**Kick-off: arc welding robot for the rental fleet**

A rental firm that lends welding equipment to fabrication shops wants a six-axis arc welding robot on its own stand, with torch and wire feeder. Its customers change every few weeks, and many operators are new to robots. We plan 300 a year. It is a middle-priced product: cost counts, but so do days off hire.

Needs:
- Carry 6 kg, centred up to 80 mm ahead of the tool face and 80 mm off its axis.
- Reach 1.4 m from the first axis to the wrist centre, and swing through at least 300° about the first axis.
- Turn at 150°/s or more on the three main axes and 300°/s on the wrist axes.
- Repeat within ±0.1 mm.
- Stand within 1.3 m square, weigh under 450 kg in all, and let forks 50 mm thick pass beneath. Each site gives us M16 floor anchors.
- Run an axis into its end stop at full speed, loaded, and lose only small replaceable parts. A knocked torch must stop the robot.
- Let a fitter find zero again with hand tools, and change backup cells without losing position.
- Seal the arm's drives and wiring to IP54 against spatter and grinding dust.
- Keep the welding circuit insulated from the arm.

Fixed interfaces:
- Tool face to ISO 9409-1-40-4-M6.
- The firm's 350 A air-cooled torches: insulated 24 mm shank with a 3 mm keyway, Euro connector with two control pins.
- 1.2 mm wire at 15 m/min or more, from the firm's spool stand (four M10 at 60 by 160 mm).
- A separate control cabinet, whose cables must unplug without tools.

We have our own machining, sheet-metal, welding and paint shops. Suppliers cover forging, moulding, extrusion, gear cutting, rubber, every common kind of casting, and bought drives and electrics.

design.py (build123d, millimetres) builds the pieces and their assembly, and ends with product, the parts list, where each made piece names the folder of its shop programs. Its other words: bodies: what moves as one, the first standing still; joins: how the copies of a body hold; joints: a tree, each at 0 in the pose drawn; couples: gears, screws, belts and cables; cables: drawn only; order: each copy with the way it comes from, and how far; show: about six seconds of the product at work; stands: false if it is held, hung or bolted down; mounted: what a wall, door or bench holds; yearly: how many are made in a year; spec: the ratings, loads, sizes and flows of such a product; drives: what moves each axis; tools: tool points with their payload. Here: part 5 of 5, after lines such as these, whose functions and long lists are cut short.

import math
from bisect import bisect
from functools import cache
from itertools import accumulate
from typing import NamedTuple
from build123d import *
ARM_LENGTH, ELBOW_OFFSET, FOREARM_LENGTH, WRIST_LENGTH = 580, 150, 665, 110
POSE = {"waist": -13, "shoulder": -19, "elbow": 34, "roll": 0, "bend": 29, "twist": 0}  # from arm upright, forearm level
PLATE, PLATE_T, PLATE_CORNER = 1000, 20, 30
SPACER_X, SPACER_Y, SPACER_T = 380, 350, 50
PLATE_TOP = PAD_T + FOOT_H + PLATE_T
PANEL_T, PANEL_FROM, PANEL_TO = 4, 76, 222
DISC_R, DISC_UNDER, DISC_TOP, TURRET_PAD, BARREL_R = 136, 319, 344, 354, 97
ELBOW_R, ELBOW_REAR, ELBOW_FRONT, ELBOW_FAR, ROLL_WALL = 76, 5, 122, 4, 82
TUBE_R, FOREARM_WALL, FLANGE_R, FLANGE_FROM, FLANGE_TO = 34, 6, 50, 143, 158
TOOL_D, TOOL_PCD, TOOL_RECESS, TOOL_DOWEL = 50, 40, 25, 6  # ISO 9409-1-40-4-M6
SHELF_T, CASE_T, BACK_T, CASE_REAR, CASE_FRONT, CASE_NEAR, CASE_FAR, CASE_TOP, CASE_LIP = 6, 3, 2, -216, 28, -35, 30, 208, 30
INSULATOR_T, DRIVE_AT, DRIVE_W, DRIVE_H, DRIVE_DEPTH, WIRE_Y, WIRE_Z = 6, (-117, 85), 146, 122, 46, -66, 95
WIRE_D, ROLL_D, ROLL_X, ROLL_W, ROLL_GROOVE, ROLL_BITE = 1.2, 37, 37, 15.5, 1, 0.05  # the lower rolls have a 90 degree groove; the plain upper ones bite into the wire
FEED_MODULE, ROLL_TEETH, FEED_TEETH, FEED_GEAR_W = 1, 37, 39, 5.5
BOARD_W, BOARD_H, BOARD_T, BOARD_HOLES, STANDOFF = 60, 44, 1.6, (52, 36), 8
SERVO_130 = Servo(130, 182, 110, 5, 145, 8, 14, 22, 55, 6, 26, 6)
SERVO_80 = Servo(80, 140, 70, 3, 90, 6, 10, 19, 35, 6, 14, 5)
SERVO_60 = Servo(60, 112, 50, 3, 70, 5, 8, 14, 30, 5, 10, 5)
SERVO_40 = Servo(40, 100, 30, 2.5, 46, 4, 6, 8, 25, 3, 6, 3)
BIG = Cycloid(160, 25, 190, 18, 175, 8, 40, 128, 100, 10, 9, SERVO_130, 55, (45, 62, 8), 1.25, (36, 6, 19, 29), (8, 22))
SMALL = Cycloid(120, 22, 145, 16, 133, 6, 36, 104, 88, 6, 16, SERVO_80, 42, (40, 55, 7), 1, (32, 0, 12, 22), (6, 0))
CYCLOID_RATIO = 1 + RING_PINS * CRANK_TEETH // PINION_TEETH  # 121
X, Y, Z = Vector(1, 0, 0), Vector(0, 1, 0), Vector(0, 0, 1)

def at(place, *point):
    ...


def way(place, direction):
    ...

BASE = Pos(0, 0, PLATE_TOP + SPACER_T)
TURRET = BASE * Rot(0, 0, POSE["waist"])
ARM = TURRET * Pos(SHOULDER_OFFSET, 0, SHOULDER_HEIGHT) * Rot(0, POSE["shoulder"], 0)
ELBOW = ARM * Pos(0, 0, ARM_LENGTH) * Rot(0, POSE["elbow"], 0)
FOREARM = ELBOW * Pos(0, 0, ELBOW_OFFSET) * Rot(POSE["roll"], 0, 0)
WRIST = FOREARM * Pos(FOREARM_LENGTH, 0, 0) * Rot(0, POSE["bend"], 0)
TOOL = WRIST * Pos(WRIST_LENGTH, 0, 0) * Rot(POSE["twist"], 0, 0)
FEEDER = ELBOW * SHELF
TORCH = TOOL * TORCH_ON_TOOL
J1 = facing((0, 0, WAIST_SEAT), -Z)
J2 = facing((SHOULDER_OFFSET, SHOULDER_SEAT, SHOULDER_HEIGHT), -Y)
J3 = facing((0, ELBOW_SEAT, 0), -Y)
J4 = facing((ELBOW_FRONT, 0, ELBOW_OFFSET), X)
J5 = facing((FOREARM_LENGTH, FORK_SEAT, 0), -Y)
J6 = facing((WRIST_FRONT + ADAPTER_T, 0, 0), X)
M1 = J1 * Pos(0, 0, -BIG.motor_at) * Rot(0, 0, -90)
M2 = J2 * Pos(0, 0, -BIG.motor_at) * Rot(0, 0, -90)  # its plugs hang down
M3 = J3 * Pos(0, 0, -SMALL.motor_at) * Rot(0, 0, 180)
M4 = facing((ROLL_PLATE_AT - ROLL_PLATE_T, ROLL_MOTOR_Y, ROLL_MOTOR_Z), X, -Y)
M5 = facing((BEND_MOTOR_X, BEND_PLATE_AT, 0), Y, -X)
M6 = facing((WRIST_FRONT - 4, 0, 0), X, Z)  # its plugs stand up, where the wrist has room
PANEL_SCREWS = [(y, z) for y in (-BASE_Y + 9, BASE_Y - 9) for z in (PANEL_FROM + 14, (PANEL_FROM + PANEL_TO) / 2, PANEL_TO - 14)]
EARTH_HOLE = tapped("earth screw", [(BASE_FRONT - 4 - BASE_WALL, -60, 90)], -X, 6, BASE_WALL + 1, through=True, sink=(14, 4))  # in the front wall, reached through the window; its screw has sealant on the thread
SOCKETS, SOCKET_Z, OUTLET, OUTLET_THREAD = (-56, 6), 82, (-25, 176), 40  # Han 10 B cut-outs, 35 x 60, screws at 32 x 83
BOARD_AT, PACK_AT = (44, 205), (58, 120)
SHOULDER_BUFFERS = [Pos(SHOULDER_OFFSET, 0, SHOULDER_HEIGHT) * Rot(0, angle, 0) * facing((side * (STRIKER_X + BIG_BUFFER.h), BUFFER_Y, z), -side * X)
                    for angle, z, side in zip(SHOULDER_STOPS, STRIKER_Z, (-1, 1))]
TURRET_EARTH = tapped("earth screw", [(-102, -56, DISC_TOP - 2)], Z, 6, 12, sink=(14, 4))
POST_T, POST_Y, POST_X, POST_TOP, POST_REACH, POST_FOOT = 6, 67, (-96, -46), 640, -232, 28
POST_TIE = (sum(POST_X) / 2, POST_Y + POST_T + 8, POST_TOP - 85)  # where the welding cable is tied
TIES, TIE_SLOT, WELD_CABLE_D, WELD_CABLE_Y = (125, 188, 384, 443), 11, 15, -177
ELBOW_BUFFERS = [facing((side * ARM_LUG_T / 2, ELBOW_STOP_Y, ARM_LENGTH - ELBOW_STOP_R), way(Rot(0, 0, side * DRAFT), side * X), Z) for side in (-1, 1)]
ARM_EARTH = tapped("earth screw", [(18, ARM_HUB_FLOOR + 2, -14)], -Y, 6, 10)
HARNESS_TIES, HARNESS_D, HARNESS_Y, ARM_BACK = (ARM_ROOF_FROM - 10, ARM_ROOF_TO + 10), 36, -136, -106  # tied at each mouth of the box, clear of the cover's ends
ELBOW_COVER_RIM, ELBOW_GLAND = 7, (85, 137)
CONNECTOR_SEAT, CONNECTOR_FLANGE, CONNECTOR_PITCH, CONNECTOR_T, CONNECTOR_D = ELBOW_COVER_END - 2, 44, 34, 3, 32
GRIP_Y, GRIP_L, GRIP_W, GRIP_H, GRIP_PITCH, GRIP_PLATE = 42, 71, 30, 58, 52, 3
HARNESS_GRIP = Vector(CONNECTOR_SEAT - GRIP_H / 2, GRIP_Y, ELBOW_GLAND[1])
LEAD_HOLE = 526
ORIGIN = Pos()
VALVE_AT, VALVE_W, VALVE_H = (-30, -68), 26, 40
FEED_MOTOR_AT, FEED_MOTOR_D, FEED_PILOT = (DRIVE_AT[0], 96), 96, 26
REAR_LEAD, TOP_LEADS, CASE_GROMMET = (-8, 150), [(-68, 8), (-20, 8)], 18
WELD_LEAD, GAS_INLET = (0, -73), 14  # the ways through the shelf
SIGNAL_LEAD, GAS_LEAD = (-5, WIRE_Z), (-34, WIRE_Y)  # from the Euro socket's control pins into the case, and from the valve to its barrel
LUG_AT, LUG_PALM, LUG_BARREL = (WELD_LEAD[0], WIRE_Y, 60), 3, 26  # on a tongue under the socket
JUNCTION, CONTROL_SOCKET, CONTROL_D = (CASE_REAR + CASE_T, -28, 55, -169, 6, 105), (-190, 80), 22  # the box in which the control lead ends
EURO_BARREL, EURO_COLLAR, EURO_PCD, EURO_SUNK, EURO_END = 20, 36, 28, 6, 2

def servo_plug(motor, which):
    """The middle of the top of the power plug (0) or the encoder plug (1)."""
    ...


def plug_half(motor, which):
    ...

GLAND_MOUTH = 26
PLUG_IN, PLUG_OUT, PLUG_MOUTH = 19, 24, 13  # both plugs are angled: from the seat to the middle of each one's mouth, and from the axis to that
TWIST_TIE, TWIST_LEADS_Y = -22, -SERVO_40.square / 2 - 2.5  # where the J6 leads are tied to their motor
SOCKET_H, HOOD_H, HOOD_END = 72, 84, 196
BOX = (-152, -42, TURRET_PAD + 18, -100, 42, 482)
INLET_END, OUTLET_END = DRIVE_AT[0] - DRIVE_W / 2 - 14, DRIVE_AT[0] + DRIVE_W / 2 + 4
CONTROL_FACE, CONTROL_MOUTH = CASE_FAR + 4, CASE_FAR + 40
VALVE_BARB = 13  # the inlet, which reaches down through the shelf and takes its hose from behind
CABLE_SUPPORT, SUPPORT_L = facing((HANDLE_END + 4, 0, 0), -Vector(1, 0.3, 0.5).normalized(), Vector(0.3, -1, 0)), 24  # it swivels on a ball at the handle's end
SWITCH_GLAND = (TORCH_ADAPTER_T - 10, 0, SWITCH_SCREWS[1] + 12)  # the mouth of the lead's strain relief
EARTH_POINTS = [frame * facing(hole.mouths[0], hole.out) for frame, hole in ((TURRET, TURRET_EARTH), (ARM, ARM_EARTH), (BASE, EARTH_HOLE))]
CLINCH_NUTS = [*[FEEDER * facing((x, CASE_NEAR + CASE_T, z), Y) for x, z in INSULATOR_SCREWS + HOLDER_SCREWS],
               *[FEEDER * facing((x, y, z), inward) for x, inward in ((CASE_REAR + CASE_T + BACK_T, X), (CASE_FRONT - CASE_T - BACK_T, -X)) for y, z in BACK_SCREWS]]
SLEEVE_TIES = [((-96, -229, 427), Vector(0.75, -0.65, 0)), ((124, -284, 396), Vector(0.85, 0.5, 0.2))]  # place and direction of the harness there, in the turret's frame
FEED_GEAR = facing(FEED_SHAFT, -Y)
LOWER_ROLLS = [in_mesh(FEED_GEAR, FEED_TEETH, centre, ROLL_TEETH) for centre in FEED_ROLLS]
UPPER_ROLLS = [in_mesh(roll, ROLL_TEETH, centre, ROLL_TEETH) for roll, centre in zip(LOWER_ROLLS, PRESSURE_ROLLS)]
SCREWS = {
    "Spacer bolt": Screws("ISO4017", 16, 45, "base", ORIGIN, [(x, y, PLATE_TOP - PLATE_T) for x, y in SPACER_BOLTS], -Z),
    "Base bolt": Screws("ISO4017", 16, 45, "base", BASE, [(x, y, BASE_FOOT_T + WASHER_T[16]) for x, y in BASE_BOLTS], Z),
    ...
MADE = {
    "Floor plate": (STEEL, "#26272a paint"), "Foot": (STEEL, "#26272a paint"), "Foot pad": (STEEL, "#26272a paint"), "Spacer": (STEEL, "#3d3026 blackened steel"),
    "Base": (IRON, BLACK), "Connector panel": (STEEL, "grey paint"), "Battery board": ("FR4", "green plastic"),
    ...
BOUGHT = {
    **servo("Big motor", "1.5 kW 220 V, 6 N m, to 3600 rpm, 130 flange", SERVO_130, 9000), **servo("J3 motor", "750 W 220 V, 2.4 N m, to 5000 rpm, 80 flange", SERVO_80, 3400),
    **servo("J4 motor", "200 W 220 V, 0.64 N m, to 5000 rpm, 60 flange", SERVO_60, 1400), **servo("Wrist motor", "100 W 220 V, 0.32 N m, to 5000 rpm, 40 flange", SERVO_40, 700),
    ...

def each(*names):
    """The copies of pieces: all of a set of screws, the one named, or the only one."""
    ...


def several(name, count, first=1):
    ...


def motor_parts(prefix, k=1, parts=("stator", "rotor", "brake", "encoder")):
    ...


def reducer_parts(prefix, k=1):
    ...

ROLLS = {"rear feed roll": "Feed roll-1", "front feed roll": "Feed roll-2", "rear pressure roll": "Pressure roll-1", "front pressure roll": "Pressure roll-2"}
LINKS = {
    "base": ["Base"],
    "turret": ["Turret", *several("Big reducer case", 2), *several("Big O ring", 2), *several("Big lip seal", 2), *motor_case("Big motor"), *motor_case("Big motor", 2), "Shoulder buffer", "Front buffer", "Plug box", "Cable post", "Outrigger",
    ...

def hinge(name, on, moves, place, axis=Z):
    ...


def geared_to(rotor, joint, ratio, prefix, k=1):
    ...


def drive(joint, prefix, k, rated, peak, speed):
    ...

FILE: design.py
def put(names, frame=None, direction=None, travel=None, **more):
    names = [names] if isinstance(names, str) else names
    return {"put": names if names[0][0] == "@" else each(*names), **({"from": way(frame, direction), "travel": travel} if frame else {}), **more}


def drive_in(*names):
    """Each set of screws goes in along its own axis."""
    return [put(name, SCREWS[name].frame, SCREWS[name].out, SCREWS[name].length + 6) for name in names]


def group(name, *steps):
    return {"group": name, "steps": list(steps)}


def cycloid_steps(joint, place, unit, seal, o_ring, rings, prefix, motor, pinion, k=1):
    """The dowel is pressed into the reducer on the bench. Seal and reducer go in from the front, the motor with its pinion from behind."""
    return [put(seal, place, Z, 45),
            group(f"{joint} reducer", put(reducer_parts(prefix, k)), put(f"Dowel-{joint[1]}", place, Z, 20), put(o_ring, in_place="opened"), put(rings[1], place, Z, 10), *drive_in(f"{joint} drain plug")),
            put(f"@{joint} reducer", place, Z, 40), *drive_in(f"{joint} case screw"),
            group(f"{joint} motor", put(motor_parts(motor, k)), put(f"{pinion}-{k}", place, Z, 60), put(f"{pinion} washer-{k}", place, Z, 10), *drive_in(f"{joint} pinion screw")),
            put(rings[0], place, -Z, 12), *drive_in(f"{joint} grease plug"), put(f"@{joint} motor", place, -Z, unit.motor_at + 40), *drive_in(f"{joint} motor screw")]


def earth_steps(k, screw):
    return [put(f"Earth lug-{k}", EARTH_POINTS[k - 1], Z, 10), put(f"Lock washer-{k}", EARTH_POINTS[k - 1], Z, 10), *drive_in(screw)]


# The base's sole and the joint faces of the cast covers and of the tail cover get liquid gasket
# So do the twist adapter's seats for motor and reducer, which close the grease room of J6
ORDER = [
    group("stand", put("Floor plate"), put(several("Foot", 4), ORIGIN, -Z, 30), put(several("Foot pad", 4), ORIGIN, -Z, 30), put("Spacer", ORIGIN, Z, 30), *drive_in("Spacer bolt")),
    put("@stand"),
    group("turret", put("Turret"), *cycloid_steps("J1", TURRET * J1, BIG, "Big lip seal-1", "Big O ring-1", several("Big sealing ring", 2), "Big reducer", "Big motor", "Big pinion"),
          put("Stop pin", TURRET, -Z, 40), *drive_in("Stop pin screw")),
    group("waist", put("Base"), put("Waist buffer", BASE, Z, 30), put("Buffer washer", BASE, -X, 10), *drive_in("Buffer screw", "Vent plug"), put("@turret", BASE, Z, 60), *drive_in("J1 output screw")),
    put("@waist", BASE, Z, 30), put(several("Base washer", 4), BASE, Z, 10), *drive_in("Base bolt"), *earth_steps(1, "Turret earth screw"),
    group("panel", put("Connector panel"), put(["Socket", "Signal socket"], BASE, -X, 30), *drive_in("Socket screw"), put("Conduit gland-1", BASE, -X, 30), put("Gland nut", BASE, X, 20),
          put(several("Standoff", 4), BASE, X, 10), *drive_in("Standoff screw"), put("Battery board", BASE, X, 10), *drive_in("Board screw"), put("Battery pack", BASE, X, 10), *drive_in("Battery screw"),
          put("Panel gasket", BASE, X, 30)),
    *earth_steps(3, "Base earth screw"), put("@panel", BASE, -X, 150), put(several("Panel washer", len(PANEL_SCREWS)), BASE, -X, 10), *drive_in("Panel screw"), put(["Hood", "Signal hood"], BASE, -X, 40),
    *[put(name, TURRET * seat, Z, 20) for name, seat in zip(("Shoulder buffer", "Front buffer"), SHOULDER_BUFFERS)],
    *cycloid_steps("J2", TURRET * J2, BIG, "Big lip seal-2", "Big O ring-2", several("Big sealing ring", 2, 3), "Big reducer", "Big motor", "Big pinion", 2),
    put("Outrigger", TURRET, Z, 20), *drive_in("Outrigger screw"), put("Plug box", TURRET, Z, 220), *drive_in("Plug box screw"), put("Cable post", TURRET, Z, 220), *drive_in("Post screw"),
    put("Lower arm", ARM, -Y, 40), put(several("J2 washer", BIG.output_count), ARM, -Y, 40), *drive_in("J2 output screw"), *earth_steps(2, "Arm earth screw"),
    *[put(name, ARM * seat, Z, 15) for name, seat in zip(several("Elbow buffer", 2), ELBOW_BUFFERS)],
    group("elbow", put("Elbow housing"), *cycloid_steps("J3", ELBOW * J3, SMALL, "J3 lip seal", "J3 O ring", several("J3 sealing ring", 2), "J3 reducer", "J3 motor", "Small pinion"),
          put("Spatter guard", ELBOW, X, 60), *drive_in("Guard screw")),
    put("@elbow", ELBOW, Y, 40), put(several("J3 washer", SMALL.output_count), ARM, -Y, 40), *drive_in("J3 output screw"),
    group("forearm", put("Forearm"), group("wrist", put("Wrist body"), put("Small dowel-2", WRIST, Y, 10), put("Tail cover", WRIST, -X, 20), *drive_in("Tail screw")), put("@wrist", FOREARM, X, 180),
          put(reducer_parts("J5 reducer"), FOREARM, Y, 50), *drive_in("J5 case screw"),
          put(several("Wrist washer", 6, 9), WRIST, -Y, 100), *drive_in("J5 output screw"),
          put(["Bearing inner ring", "Bearing outer ring"], FOREARM, -Y, 40), put("Trunnion", FOREARM, -Y, 50), *drive_in("Trunnion screw"),
          group("J5 motor", put(motor_parts("Wrist motor")), put("Bend motor plate", FOREARM, Y, 40), *drive_in("J5 motor screw"),
                put("Bend pulley", FOREARM, Y, 30), put("End washer-1", FOREARM, Y, 10), *drive_in("J5 end screw")),
          put("@J5 motor", FOREARM, Y, 125), put("Input pulley", FOREARM, Y, 25), put("End washer-2", FOREARM, Y, 10), *drive_in("J5 input screw"), put("J5 belt", in_place="wound"), *drive_in("J5 plate screw"),
          group("J6 motor", put("Twist adapter"), put(motor_parts("Wrist motor", 2), WRIST, -X, 40), *drive_in("J6 motor screw"), put("Motor tie", in_place="tied"),
                put("J6 reducer input", WRIST, X, 30), put("End washer-3", WRIST, X, 10), *drive_in("J6 end screw")),
          put("@J6 motor", WRIST, X, 120), group("J6 reducer", put(["J6 reducer case", "J6 reducer output"]), put("Small dowel-3", TOOL, X, 10)), put("@J6 reducer", WRIST, X, 30),
          put("Wrist nose", WRIST, X, 40), *drive_in("J6 case screw"),
          group("tool flange", put("Tool flange"), put("Dowel-4", TOOL, X, 15)), put("@tool flange", TOOL, X, 15), *drive_in("J6 output screw"),
          group("J4 reducer", put(reducer_parts("J4 reducer")), put("Small dowel-1", FOREARM, X, 10), put("Guide tube", FOREARM, X, 120), put("Lead clamp", FOREARM, X, 20)),
          put("@J4 reducer", FOREARM, -X, 20), *drive_in("J4 output screw")),
    put("@forearm", FOREARM, X, 100), put(several("Wrist washer", 8), ELBOW, -X, 90), *drive_in("J4 case screw"), put("Hollow pulley", ELBOW, -X, 90), *drive_in("J4 pulley screw"),
    group("J4 motor", put(motor_parts("J4 motor")), put("Roll motor plate", ELBOW, X, 40), *drive_in("J4 motor screw"), put("Roll pulley", ELBOW, X, 35), put("J4 end washer", ELBOW, X, 10), *drive_in("J4 end screw")),
    put("@J4 motor", ELBOW, -X, 80), put("J4 belt", in_place="wound"), *drive_in("J4 plate screw"),
    put("Belt cover", FOREARM, Y, 30), *drive_in("Belt cover screw"), put("Lead cover", FOREARM, -Y, 20), *drive_in("Lead cover screw"), put("Motor hatch", FOREARM, -Y, 30), *drive_in("Hatch screw"),
    group("elbow cover", put("Elbow cover"), put("Elbow connector", ELBOW, -X, 35), *drive_in("Connector screw")), put("@elbow cover", ELBOW, -X, 100), *drive_in("Elbow cover screw"),
    put("Elbow plug", ELBOW, -X, 20), put("Harness clamp", ELBOW, -X, 40), *drive_in("Harness clamp screw"),
    put(several("Harness tie", 2), in_place="tied"), put("Arm cover", ARM, -Y, 15), *drive_in("Arm cover screw"), put(several("Cable tie", len(TIES)), in_place="tied"), put(["Post tie", "Slot tie", *several("Sleeve tie", 2)], in_place="tied"),
    put("Feeder shelf", FEEDER, Z, 20), *drive_in("Shelf screw"), put("Gas valve", FEEDER, Z, 30), *drive_in("Valve screw"), put("Weld gland", FEEDER, Z, 20),
    group("case", put("Feeder case"), put(several("Clinch nut", 6), FEEDER, Y, 6)), put("@case", FEEDER, Z, 40), *drive_in("Case screw"),
    put("Junction box", FEEDER, Y, 70), *drive_in("Junction screw"), put("Case grommet-1", FEEDER, -X, 12), put(["Case grommet-2", "Case grommet-3", *several("Blanking plug", 3)], FEEDER, Z, 12),
    put("Insulator", FEEDER, Z, 150), *drive_in("Insulator screw"), put(["Feed motor", "Feed motor shaft"], FEEDER, Y, 110), *drive_in("Feed motor screw"),
    group("wire drive", put(["Wire drive", "Rear pressure arm", "Front pressure arm"]),
          group("Euro socket", put("Euro socket"), put("Socket holder", FEEDER, -X, 45), *drive_in("Euro screw")), put("@Euro socket", FEEDER, X, 20)),
    put("@wire drive", FEEDER, -Y, 90), *drive_in("Wire drive screw", "Holder screw"), put(["Feed gear", "Gear sleeve", "Gear hub"], FEEDER, -Y, 30),
    *[step for k in (1, 2) for step in (group(f"roll pair {k}", put(f"Feed roll-{k}"), put(f"Pressure roll-{k}", FEEDER, Z, 10)), put(f"@roll pair {k}", FEEDER, -Y, 30))],
    put([*several("Roll knob", 5), *several("Pivot knob", 2)], FEEDER, -Y, 20), put(several("Pressure spring", 2), FEEDER, Z, 20), put(several("Pressure knob", 2), FEEDER, Z, 60),
    put("Weld lug", FEEDER, -Y, 25), *drive_in("Lug screw"), put("Terminal cover", FEEDER, X, 30), *drive_in("Terminal cover screw"), put("Euro plug", FEEDER, X, 20),
    put("Drive lid", FEEDER, -Y, 45), *drive_in("Lid screw"),
    group("back", put("Feeder back"), put(several("Clinch nut", 2, 7), FEEDER, X, 6), put(several("Clinch nut", 2, 9), FEEDER, -X, 6)), put("@back", FEEDER, Y, 35), *drive_in("Back rear screw", "Back front screw"),
    put("Control plug", FEEDER, Y, 20),
    put("Torch adapter", TOOL, X, 20), *drive_in("Tool screw"), put(several("Small dowel", 2, 4), TOOL, X, 10),
    group("clamp", put("Torch clamp"), put("Small dowel-8", TORCH, -Z, 20), put(several("Small dowel", 2, 6), TORCH, -Z, 10)),
    group("torch holder", put("Torch arm"), put("@clamp", TORCH, Z, 20), *drive_in("Clamp foot screw"), put("Collision switch", TOOL, -X, 20), *drive_in("Switch screw")),
    put("@torch holder", TOOL, X, 20), *drive_in("Torch arm screw"),
    put("Torch body", TORCH, -X, 50), put(["Neck ring", "Torch neck", "Gas nozzle", "Contact tip"], TORCH, X, 25), *drive_in("Pinch screw"), put("Handle tie", in_place="tied"),
]

FRAMES = {"base": BASE, "turret": TURRET, "arm": ARM, "elbow": ELBOW, "feeder": FEEDER, "forearm": FOREARM, "coil": WRIST, "wrist": WRIST, "flange": TOOL, "torch": TORCH}
CARRIER = {"feeder": "elbow", "coil": "forearm", "torch": "flange"}


def cable(d, finish, *route):
    """A cable through (frame, point) or (frame, point, direction); where none is given it runs from the point before toward the next."""
    points = [at(FRAMES[frame], point) for frame, point, *_ in route]
    through = []
    for k, (frame, _, *given) in enumerate(route):
        near = [(b - a).normalized() for a, b in zip(points[max(k - 1, 0):k + 1], points[max(k - 1, 0) + 1:k + 2])]
        through.append([CARRIER.get(frame, frame), points[k], way(FRAMES[frame], given[0]).normalized() if given else sum(near, Vector()).normalized()])
    return {"d": d, "finish": finish, "through": through}


def laid(frame, radius, *points):
    """A stretch of a route that runs straight from point to point, with each corner rounded."""
    points = [Vector(p) for p in points]
    runs = [(b - a).normalized() for a, b in zip(points, points[1:])]
    stops = [(points[0], runs[0])]
    for corner, into, on in zip(points[1:], runs, runs[1:]):
        half = math.radians(into.get_angle(on)) / 2
        leg, middle = radius * math.tan(half), corner + (on - into).normalized() * radius * (1 / math.cos(half) - 1)
        stops += [(corner - into * leg, into), *[(middle, into + on)] * (half > math.pi / 8), (corner + on * leg, on)]
    stops.append((points[-1], runs[-1]))
    return [(frame, p, heading) for k, (p, heading) in enumerate(stops) if k in (0, len(stops) - 1) or min((p - stops[k - 1][0]).length, (p - points[-1]).length) > 2]


def plug(frame, place, motor, which):
    """The end of a cable on top of a motor's plug."""
    return frame, at(place, *servo_plug(motor, which)), way(place, -X)


def plug_face(place, motor, which, side):
    """The middle of the face of a plug that looks that way in the motor's frame."""
    top, _, z = servo_plug(motor, which)
    return at(place, Vector(top - motor.plug_h / 2, 0, z) + side * plug_half(motor, which))


RUBBER, SLEEVE, CONDUIT, EARTH = "black rubber", "#c4c4c6 plastic", "#74767a plastic", "#7fa32a plastic"
BOX_REAR, BOX_FAR, BOX_TOP = BOX[0] - 4, BOX[4], BOX[5]
INSIDE_GLAND, BRANCH, INSIDE_PANEL = Vector(CONNECTOR_SEAT + PLUG_IN, ELBOW_GLAND[0] - PLUG_MOUTH, ELBOW_GLAND[1]), HARNESS_GRIP + Y * (GRIP_W / 2 + 1), 14 - PANEL_T
LEAD_D, LEAD_R, PAIR = 5, 17, 2.7  # the leads of J4 to J6, their least bend, and half the distance of two that lie side by side
SERVICE_LOOP, LOOP_AT, LOOP_Y = 22, -16, 6  # its radius and place: it gives 138 of slack, and the elbow cover needs 89 to come off
COIL_Y, COIL_OUT, COIL_IN = -69.3, 30.5, 22.5
HARNESS_BEND = 110  # the least radius of the harness at the elbow


def panel_loop(d, start, end, finish=RUBBER):
    """Behind the panel, from a socket to the gland, both as (y, z)."""
    radius = math.dist(start, end) / 2
    return cable(d, finish, *laid("base", radius, (INSIDE_PANEL, *start), (INSIDE_PANEL + radius + 10, *start), (INSIDE_PANEL + radius + 10, *end), (INSIDE_PANEL, *end)))


def from_inner_plug(x, z, *corner):
    """Out of the inner plug's mouth and behind the J4 motor, to a corner at (y, z)."""
    return INSIDE_GLAND + Vector(x, 0, z), (INSIDE_GLAND.X + x, *corner)


def branch(x, z):
    """Where a lead leaves the end of the harness's sleeve, behind the clamp."""
    return "elbow", BRANCH + Vector(x, 0, z), Vector(x, 20, z)


def wrist_lead(y, z, *rest):
    """From the elbow's inner plug round the service loop, and through the bore of J4 and the forearm tube."""
    turns = [Rot(0, 45 * k, 0) for k in range(9)]
    loop = [("elbow", at(Pos(LOOP_AT, y + LOOP_Y - 1.7 * k, ELBOW_OFFSET - SERVICE_LOOP) * turn, 0, 0, SERVICE_LOOP + z), way(turn, X - 0.1 * Y)) for k, turn in enumerate(turns)]
    return cable(LEAD_D, RUBBER, *laid("elbow", LEAD_R, *from_inner_plug(y, z - PAIR, 11 + y, ELBOW_OFFSET + z), (-60, 9 + y, ELBOW_OFFSET + z)), *loop,
                 ("elbow", (30, y, ELBOW_OFFSET + z), X), ("forearm", (FLANGE_TO, y, z), X), ("forearm", (330, y, z), X), *rest)


def twist_lead(side, dive, *tail):
    """On to the J6 motor, whose plugs are mated on the bench. Under the lead cover it is coiled like a clock spring, which takes the travel of J5
    between radii of 15 and 36; then it passes the trunnion and is tied to the motor's side."""
    y, z = COIL_Y + side * PAIR, side * PAIR
    coil = [("coil" if k < 7 else "wrist", at(Rot(0, 45 - 45 * k, 0), COIL_OUT + (COIL_IN - COIL_OUT) * k / 12, y, 0)) for k in range(13)]
    return wrist_lead(-PAIR, z, *laid("forearm", LEAD_R, (340, -PAIR, z), (350, -PAIR, z), (410, -8, side * 25), (500, -14, side * 25), (LEAD_HOLE, -20, 2 * z), (LEAD_HOLE, y, z), (580, y, z), (630, y, -21)),
                      *coil, *[("wrist", point) for point in dive], *laid("wrist", 16, (TWIST_TIE + 5, TWIST_LEADS_Y, -z), *tail))


def elbow_loop():
    """The harness from the lower arm to the elbow. It goes with the arm until it has passed the axis."""
    turn = ARM.inverse() * ELBOW
    on_arm = [(0, HARNESS_Y, HARNESS_TIES[1]), (0, HARNESS_Y, 489), (-70, -193, 580), (-7, -308, 618)]
    on_elbow = [(-3, -353, 132), (47, -240, 229), (12, -132, 189), HARNESS_GRIP - 83 * Y, HARNESS_GRIP - Y * GRIP_W / 2]
    route = laid("arm", HARNESS_BEND, *on_arm, *[at(turn, corner) for corner in on_elbow])
    return [("arm", point, along) if point.Z < ARM_LENGTH + ELBOW_R else ("elbow", at(turn.inverse(), point), way(turn.inverse(), along)) for _, point, along in route]


def from_floor(x, d):
    """Up over the far edge of the floor plate."""
    return ("base", (x, PLATE / 2 + 190, d / 2 + 1 - PLATE_TOP - SPACER_T), -Y), ("base", (x, PLATE / 2 - 15, d / 2 + 2 - SPACER_T), -Y)


def box_lead(d, z, *corners, end):
    """From the far side of the terminal box to a plug of the J1 or J2 motor."""
    return cable(d, RUBBER, *laid("turret", 3.4 * d, (-125, BOX_FAR, z), *corners, end[1]))


M1_POWER, M2_POWER, M2_ENCODER = plug("turret", M1, SERVO_130, 0), plug("turret", M2, SERVO_130, 0), plug("turret", M2, SERVO_130, 1)
M4_POWER, M4_ENCODER = plug_face(M4, SERVO_60, 0, -Y), plug_face(M4, SERVO_60, 1, Z)
M6_POWER, M6_ENCODER = [plug_face(M6, SERVO_40, k, -Z) for k in range(2)]

# Supply, all fused in the cabinet and the welding source, which are left out:
#   motor power: six servo amplifiers on 3 x 380 V, 3 kVA, whose contactor opens on a stop; 220 V, by the near hood and the 18 cable behind it:
#     J1, J2 (18 A peak) and J3 (12 A) on nine 40 A contacts and cores of 2.5 and 1.5 mm2, J4 (5 A), J5 and J6 (3 A) on nine 10 A contacts and cores of 0.5 mm2
#   the far hood and the 14 cable take the rest, on 36 of 42 contacts:
#     brakes: 24 V, 3 A, one relay a brake (12); encoders: 5 V, 1 A (2), one data pair each to its amplifier (12), 3.6 V backup from the battery board
#     thermal protectors, in series (2); by the control lead and the feeder's junction box: feed motor (4) and gas valve (2), 24 V, 5 A, and the stop loop (2)
#   stop loop: 24 V, 50 mA, from the junction box by the 4 lead, the Euro connector's two control pins and the torch cable's control cores to the impact switch, which opens it;
#     a slow push is caught by the amplifiers' torque limits
#   arc: 350 A from the welding source by welding cable, lug, Euro connector and torch cable to the contact tip; the return lead goes from the work to the source;
#     wire, rolls and the drive gear's rim are live too; laminate, plastic drive plate and gear sleeve part them from the feed motor, and lid, holder and terminal cover from a hand
#   gas: 15 l/min by hose, valve, Euro connector and torch cable to the nozzle
#   earth: turret and lower arm by their earth screws, the base by its own from both sockets' earth terminals, the panel by its screws and their toothed washers, each motor and the link that it is bolted to by the earth core of its power lead
# The sleeved harness takes all to the terminal box and on to the elbow.
CABLES = [
    cable(20, RUBBER, ("base", (-520, -75, -40), Vector(1, 0.1, 0)), ("base", (-385, SOCKETS[0] - 6, 28)), ("base", (-PANEL_T - HOOD_END, SOCKETS[0], SOCKET_Z), X)),
    cable(17, RUBBER, ("base", (-520, -30, -41), Vector(1, 0.1, 0)), ("base", (-395, SOCKETS[1] - 6, 26)), ("base", (-PANEL_T - HOOD_END, SOCKETS[1], SOCKET_Z), X)),
    panel_loop(18, (SOCKETS[0], SOCKET_Z - 18), (OUTLET[0] - 7, OUTLET[1])),
    panel_loop(14, (SOCKETS[1], SOCKET_Z), (OUTLET[0] + 9, OUTLET[1])),
    cable(3, "red plastic", ("base", (10, PACK_AT[0] - 8, PACK_AT[1] + 29), Z), ("base", (32, BOARD_AT[0] + 10, BOARD_AT[1] - 28), Z), ("base", (STANDOFF + 8, BOARD_AT[0] + 14, BOARD_AT[1] - 14), -X)),
    cable(3, "red plastic", ("base", (10, PACK_AT[0] + 8, PACK_AT[1] + 29), Z), ("base", (38, BOARD_AT[0] + 20, BOARD_AT[1] - 8), Z), ("base", (STANDOFF + 8, BOARD_AT[0] + 14, BOARD_AT[1] + 14), -X)),
    cable(3, "red plastic", ("base", (STANDOFF + 8, BOARD_AT[0] - 14, BOARD_AT[1] - 14), X), ("base", (40, 28, 150), -Z), ("base", (INSIDE_PANEL, SOCKETS[1] + 8, SOCKET_Z + 18), -X)),
    # This loop is 950 long, so that it wraps round the base to either end of the waist's range on 3.5 diameters
    cable(38, SLEEVE, ("base", (-PANEL_T - GLAND_MOUTH, *OUTLET), -X), ("base", (-138, -4, 152)), ("base", (-294, 188, 77)), ("base", (-352, 255, 143)), ("base", (-347, 258, 256)), ("turret", (-299, 95, 353)),
          ("turret", (BOX_REAR, 18, 420), Vector(1, 0, 0.3))),
    # From the terminal box to the lower tie it is 790 long and stands out along the axis of J2, so that it bends on 3.5 diameters or more over the whole range
    cable(HARNESS_D, SLEEVE, ("turret", (BOX_REAR, -24, 420), Vector(-0.7, -1, 0)), ("turret", (-178, -98, 422), Vector(0.05, -1, 0.05)), ("turret", (-152, -172, 425)), ("turret", (-122, -205, 427)),
          ("turret", *SLEEVE_TIES[0]), ("turret", (-69, -253, 426)), ("turret", (-30, -283, 421)), ("turret", (40, -307, 402)), ("turret", *SLEEVE_TIES[1]),
          ("arm", (-12, -241, -44)), ("arm", (16, -195, -2)), ("arm", (10, -159, 67)), ("arm", (0, HARNESS_Y, HARNESS_TIES[0]), Z), ("arm", (0, HARNESS_Y, ARM_LENGTH / 2), Z)),
    # From the upper tie to the clamp it is 880 long and stands out along the axis of J3, so that it takes the whole range at its least bend or more
    cable(HARNESS_D, CONDUIT, ("arm", (0, HARNESS_Y, ARM_LENGTH / 2), Z), *elbow_loop(), ("elbow", BRANCH, Y)),
    cable(26, CONDUIT, ("turret", (-135, 10, BOX_TOP), Z), ("turret", (-84, 33, 586)), ("turret", plug_face(M1, SERVO_130, 1, -Z), Vector(0.5, 0.3, -1))),
    box_lead(12, M1_POWER[1].Z, (-125, 135, M1_POWER[1].Z), M1_POWER[1] + 44 * Y, end=M1_POWER),
    box_lead(12, 425, (-125, 150, 425), (80, 150, 335), M2_POWER[1] - 44 * Z, end=M2_POWER),
    box_lead(8, 400, (-125, 170, 400), (80, 170, 348), M2_ENCODER[1] - 31 * Z, end=M2_ENCODER),
    cable(16, RUBBER, ("elbow", (CONNECTOR_SEAT - PLUG_OUT, BRANCH.Y, BRANCH.Z), Y), ("elbow", (CONNECTOR_SEAT - PLUG_OUT, INSIDE_GLAND.Y, BRANCH.Z), Y)),

    cable(8, RUBBER, branch(-3, -13), ("elbow", (-148, 92, 72)), ("elbow", (-112, 62, 10)), plug("elbow", M3, SERVO_80, 0)),
    cable(6, RUBBER, branch(-11, -8), ("elbow", (-168, 112, 75)), ("elbow", (-122, 112, 10)), plug("elbow", M3, SERVO_80, 1)),
    # The leads of J4 lie in bights, which give as much as the service loop.
    cable(LEAD_D, RUBBER, *laid("elbow", LEAD_R, *from_inner_plug(-PAIR, 2 * PAIR, 19, 158), (22, 15, 143), (22, 30, 178), (M4_POWER.X, M4_POWER.Y, 178), M4_POWER)),
    cable(LEAD_D, RUBBER, *laid("elbow", LEAD_R, *from_inner_plug(PAIR, 2 * PAIR, 25, 158), (-30, 22, 168), (8, 22, 168), (8, 22, 133), (-35, 22, 133), M4_ENCODER + 8 * X, M4_ENCODER)),
    *[wrist_lead(PAIR, z, ("forearm", (370, PAIR, z), X), plug("forearm", M5, SERVO_40, k)) for k, z in enumerate((PAIR, -PAIR))],
    twist_lead(1, [(-21, -67, 2), (-14, -65.5, -11), (-2, -58, -15), (7, -43.5, -7), (2, -30.5, -1.5)], (-84, TWIST_LEADS_Y, -PAIR), (-84, -2, 30), (-36, 0, 30), M6_POWER - 6 * X, M6_POWER),
    twist_lead(-1, [(-23, -72, -2), (-13.5, -69, -17), (2, -61, -18), (10.5, -46, -1), (4.5, -33, 5)], (-72, TWIST_LEADS_Y, PAIR), (-72, 2.5, 23.5), M6_ENCODER + Vector(0, 2.5, 0.5)),
    cable(4, RUBBER, ("flange", SWITCH_GLAND, Z), ("torch", (-54, 0, -15), Vector(0.3, 0, 1))),
    # The welding cable, 50 mm2, hangs slack from the post; the gland in the feeder's shelf grips it under its lug.
    cable(WELD_CABLE_D, RUBBER, *from_floor(-45, WELD_CABLE_D), ("base", (-45, 340, -10)), ("base", (-40, 265, 220), Z), ("turret", (-80, 195, 450)), ("turret", POST_TIE, Z), ("turret", (-25, POST_Y + 30, POST_TOP - 10)),
          ("turret", (60, 85, 645)), ("turret", (221, 20, 565)), ("turret", (290, -90, 480)), ("arm", (70, -225, -50)), ("arm", (8, -222, 20)), ("arm", (0, WELD_CABLE_Y, TIES[0] - 4), Z), ("arm", (0, WELD_CABLE_Y, TIES[-1] + 4), Z),
          ("arm", (4, -178, 505)), ("arm", (-22, -180, 585)), ("elbow", (-24, -150, 72)), ("elbow", (42, -92, 146)), ("feeder", (*WELD_LEAD, -4), Z), ("feeder", (*WELD_LEAD, LUG_AT[2] - LUG_BARREL), Z)),
    # The control lead goes from the harness to the feeder's junction box
    cable(10, RUBBER, branch(-3, 12), ("feeder", (-215, 112, 32)), ("feeder", (CONTROL_SOCKET[0], CONTROL_MOUTH, CONTROL_SOCKET[1]), -Y)),
    # The earth leads of turret and lower arm, 6 mm2
    cable(5, EARTH, *laid("turret", LEAD_R, (-140, BOX[1], 462), (-140, -60, 458), (-140, -56, DISC_TOP + 4), Vector(TURRET_EARTH.mouths[0]) + Vector(-6, 0, 4))),
    cable(5, EARTH, ("arm", (12, -160, 62), Vector(0.1, 0.3, -1)), ("arm", (13, -152, 30)), ("arm", Vector(ARM_EARTH.mouths[0]) + Vector(0, -5, 6), -Z)),
    # Inside the base, 6 mm2: from socket to socket, and on to the earth screw with slack for the panel to be drawn out by 150
    panel_loop(5, (SOCKETS[0] + 12, SOCKET_Z + 16), (SOCKETS[1] - 12, SOCKET_Z + 16), EARTH),
    cable(5, EARTH, *laid("base", LEAD_R, (INSIDE_PANEL, SOCKETS[0] - 12, SOCKET_Z + 16), (90, -84, SOCKET_Z + 16), (90, -84, 205), (125, -60, 205), Vector(EARTH_HOLE.mouths[0]) + Vector(-5, 0, 6))),
    # From that box: to the valve's coil, to the feed motor, and to the Euro socket's control pins.
    cable(12, RUBBER, ("feeder", (VALVE_AT[0] - VALVE_W / 2, VALVE_AT[1], 16), -X), ("feeder", (-205, -62, 15), -X), ("feeder", (-320, -25, 84), Z),
          *laid("feeder", 38, (-245, *REAR_LEAD), (JUNCTION[3] - 7, *REAR_LEAD), (JUNCTION[3] - 7, REAR_LEAD[0], JUNCTION[5]))),
    cable(7, RUBBER, *laid("feeder", 23, (-200, 2, JUNCTION[5]), (-200, 2, 172), (*TOP_LEADS[0], 172), (*TOP_LEADS[0], CASE_TOP + 18), (*TOP_LEADS[1], CASE_TOP + 18), (*TOP_LEADS[1], FEED_MOTOR_AT[1]),
                           (FEED_MOTOR_AT[0] + FEED_MOTOR_D / 2, 8, FEED_MOTOR_AT[1]))),
    cable(4, RUBBER, *laid("feeder", 14, (-200, -20, JUNCTION[5]), (-200, -20, 172), (SIGNAL_LEAD[0], -20, 172), (SIGNAL_LEAD[0], -20, WIRE_Z), (SIGNAL_LEAD[0], WIRE_Y + EURO_COLLAR / 2, WIRE_Z))),
    # With its support the torch cable is 980 long and bows out beside the forearm; the wrist's farthest pose asks for 890.
    cable(32, RUBBER, ("feeder", (EURO_END + 70, WIRE_Y, WIRE_Z), X), ("feeder", (220, -149, 53)), ("forearm", (438, -317, 90)), ("forearm", (575, -254, 36)), ("forearm", (649, -116, 83)), ("forearm", (722, -34, 139)),
          ("torch", at(CABLE_SUPPORT, 0, 0, SUPPORT_L), way(CABLE_SUPPORT, -Z))),
    cable(11, RUBBER, ("feeder", (-640, WIRE_Y, 22), Vector(1, 0, 0.33)), ("feeder", (-448, WIRE_Y, 74)), ("feeder", (INLET_END, WIRE_Y, WIRE_Z), X)),  # the wire conduit
    cable(WIRE_D, "copper", ("feeder", (INLET_END, WIRE_Y, WIRE_Z), X), ("feeder", (EURO_END, WIRE_Y, WIRE_Z), X)),  # the wire, between the rolls
    # The gas hose joins the sleeve behind the terminal box and leaves it at the elbow for the valve
    cable(8, RUBBER, *from_floor(-65, 8), ("base", (-65, 340, -14)), ("base", (-62, 262, 220), Z), ("turret", (-165, 160, 440)), ("turret", (BOX_REAR - 34, 30, 460)), ("turret", (BOX_REAR - 18, -40, 434), Vector(0, -1, -1))),
    cable(8, RUBBER, branch(-13, 3), ("elbow", (-160, 112, 152)), *laid("feeder", 28, (-180, 135, -14), (-82, 135, SHELF_T - VALVE_BARB), (-82, VALVE_AT[1], SHELF_T - VALVE_BARB), (VALVE_AT[0] - 6, VALVE_AT[1], SHELF_T - VALVE_BARB))),
    cable(6, RUBBER, ("feeder", (*GAS_LEAD, SHELF_T + VALVE_H), Z), ("feeder", (*GAS_LEAD, WIRE_Z - EURO_BARREL / 2), Z)),
]

WELDING = [((-78, 25, 13, -39, -61, 38), 1, False), ((-78, 37, 15, -29, -72, 26), 0.4, False),
           ((-70, 35, 17, -18, -71, 22), 0.45, True), ((-61, 35, 17, -7, -71, 17), 0.45, True), ((-53, 36, 16, 5, -71, 12), 0.45, True),
           ((-52, 14, 16, 11, -49, 6), 0.4, False), ((102, 11, 19, 47, -54, -49), 1.4, False), ((102, 26, 23, 28, -70, -27), 0.4, False),
           ((92, 24, 25, 14, -68, -20), 0.45, True), ((81, 25, 25, -2, -68, -13), 0.45, True), ((80, 3, 23, -5, -45, -9), 0.4, False), ((0, 0, 0, 0, 0, 0), 0.9, False)]

FEED_RATE = 490  # degrees a second while it welds: 10 m of wire a minute
FED = list(accumulate(round(FEED_RATE * seconds) * welding for _, seconds, welding in WELDING))

product = {
    "name": "Six-axis arc welding robot, 6 kg, 1.4 m",
    "yearly": 300,
    "pieces": {**{name: {"folder": name.lower().replace(" ", "_"), "material": material, "finish": finish} for name, (material, finish) in MADE.items()}, **BOUGHT},
    "bodies": {link: each(*names, *[name for name, s in SCREWS.items() if s.body == link]) for link, names in LINKS.items()},
    "joins": [*[[f"Foot-{k}", other, "weld"] for k in range(1, 5) for other in ("Floor plate-1", f"Foot pad-{k}")],  # MAG fillet welds
              *[[tie, "Arm cover-1", "tie"] for tie in several("Cable tie", len(TIES))], *[[tie, "Lower arm-1", "tie"] for tie in several("Harness tie", 2)], ["Post tie-1", "Cable post-1", "tie"], ["Slot tie-1", "Cable post-1", "tie"],
              ["Motor tie-1", "Wrist motor brake-2", "tie"], ["Handle tie-1", "Torch body-1", "tie"],
              *[[nut, "Feeder case-1" if k < 6 else "Feeder back-1", "press"] for k, nut in enumerate(several("Clinch nut", len(CLINCH_NUTS)))],
              ["Big lip seal-1", "Turret-1", "press"], ["Big lip seal-2", "Turret-1", "press"], ["J3 lip seal-1", "Elbow housing-1", "press"],
              ["Bearing inner ring-1", "Trunnion-1", "glue"], ["Bearing outer ring-1", "Wrist body-1", "press"], ["Lead clamp-1", "Guide tube-1", "press"], ["Torch body-1", "Torch clamp-1", "clamp"],
              *[[f"Dowel-{k + 1}", seat, "press"] for k, seat in enumerate(("Big reducer output-1", "Big reducer output-2", "J3 reducer output-1", "Tool flange-1"))],
              *[[f"Small dowel-{k + 1}", seat, "press"] for k, seat in enumerate(each("J4 reducer output", "Wrist body", "J6 reducer output", *["Torch adapter"] * 2, *["Torch clamp"] * 3))]],
    "joints": [hinge("waist", "base", "turret", TURRET * J1, -Z), hinge("shoulder", "turret", "arm", TURRET * J2, -Z), hinge("elbow", "arm", "elbow", ELBOW * J3, -Z),
               hinge("roll", "elbow", "forearm", ELBOW * J4), hinge("bend", "forearm", "wrist", WRIST, Y), hinge("twist", "wrist", "flange", WRIST * J6),
               hinge("waist rotor", "turret", "waist rotor", TURRET * M1, -Z), hinge("shoulder rotor", "turret", "shoulder rotor", TURRET * M2, -Z), hinge("elbow rotor", "elbow", "elbow rotor", ELBOW * M3, -Z),
               hinge("roll input", "elbow", "roll input", ELBOW * J4), hinge("roll rotor", "elbow", "roll rotor", ELBOW * M4),
               hinge("bend input", "forearm", "bend input", FOREARM * J5, -Z), hinge("bend rotor", "forearm", "bend rotor", FOREARM * M5), hinge("twist rotor", "wrist", "twist rotor", WRIST * M6),
               hinge("feed", "elbow", "feed shaft", FEEDER * FEED_GEAR), *[hinge(roll, "elbow", roll, FEEDER * place) for roll, place in zip(ROLLS, LOWER_ROLLS + UPPER_ROLLS)]],
    "couples": [geared_to("waist rotor", "waist", -CYCLOID_RATIO, "Big reducer"), geared_to("shoulder rotor", "shoulder", CYCLOID_RATIO, "Big reducer", 2), geared_to("elbow rotor", "elbow", -CYCLOID_RATIO, "J3 reducer"),
                geared_to("roll input", "roll", -50, "J4 reducer"), geared_to("bend input", "bend", -80, "J5 reducer"), geared_to("twist rotor", "twist", -50, "J6 reducer"),
                {"follows": "roll rotor", "drive": "roll input", "between": ["Roll pulley-1", "Hollow pulley-1"], "belt": "J4 belt-1"},
                {"follows": "bend rotor", "drive": "bend input", "between": ["Bend pulley-1", "Input pulley-1"], "belt": "J5 belt-1"},
                *[{"follows": f"{side} feed roll", "drive": "feed", "ratio": -FEED_TEETH / ROLL_TEETH, "between": [ROLLS[f"{side} feed roll"], "Feed gear-1"]} for side in ("rear", "front")],
                *[{"follows": f"{side} pressure roll", "drive": f"{side} feed roll", "ratio": -1, "between": [ROLLS[f"{side} pressure roll"], ROLLS[f"{side} feed roll"]]} for side in ("rear", "front")]],
    # Rated: the motor's torque x the ratio x 0.8 (cycloidal) or 0.7 (strain wave), or the reducer's rating if that is less.
    "drives": [drive("waist", "Big motor", 1, 580, 1500, 175), drive("shoulder", "Big motor", 2, 580, 1500, 175), drive("elbow", "J3 motor", 1, 230, 610, 185),
               drive("roll", "J4 motor", 1, 33, 73, 330), drive("bend", "Wrist motor", 1, 17.9, 53, 360), drive("twist", "Wrist motor", 2, 7, 23, 600),
               {"joint": "feed", "by": ["Feed motor-1", "Feed motor shaft-1"], "rated": 4, "peak": 8, "speed": 900}],  # 18 m of wire a minute, pushed with 200 N
    "tools": [{"on": "Tool flange-1", "at": TOOL.position, "payload_kg": 6}],
    "cables": CABLES,
    "order": ORDER,
    "show": [{"move": {**dict(zip(POSE, angles)), "feed": fed}, "seconds": seconds, "steady": welding} for (angles, seconds, welding), fed in zip(WELDING, FED)],
    "stands": False, "mounted": several("Foot pad", 4),  # at rest it stands on its pads; for work, one M16 anchor holds each to the floor
    "spec": {"grams": 384000, "mates": [["Tool flange-1", f"PCD {TOOL_PCD}"]]},
}
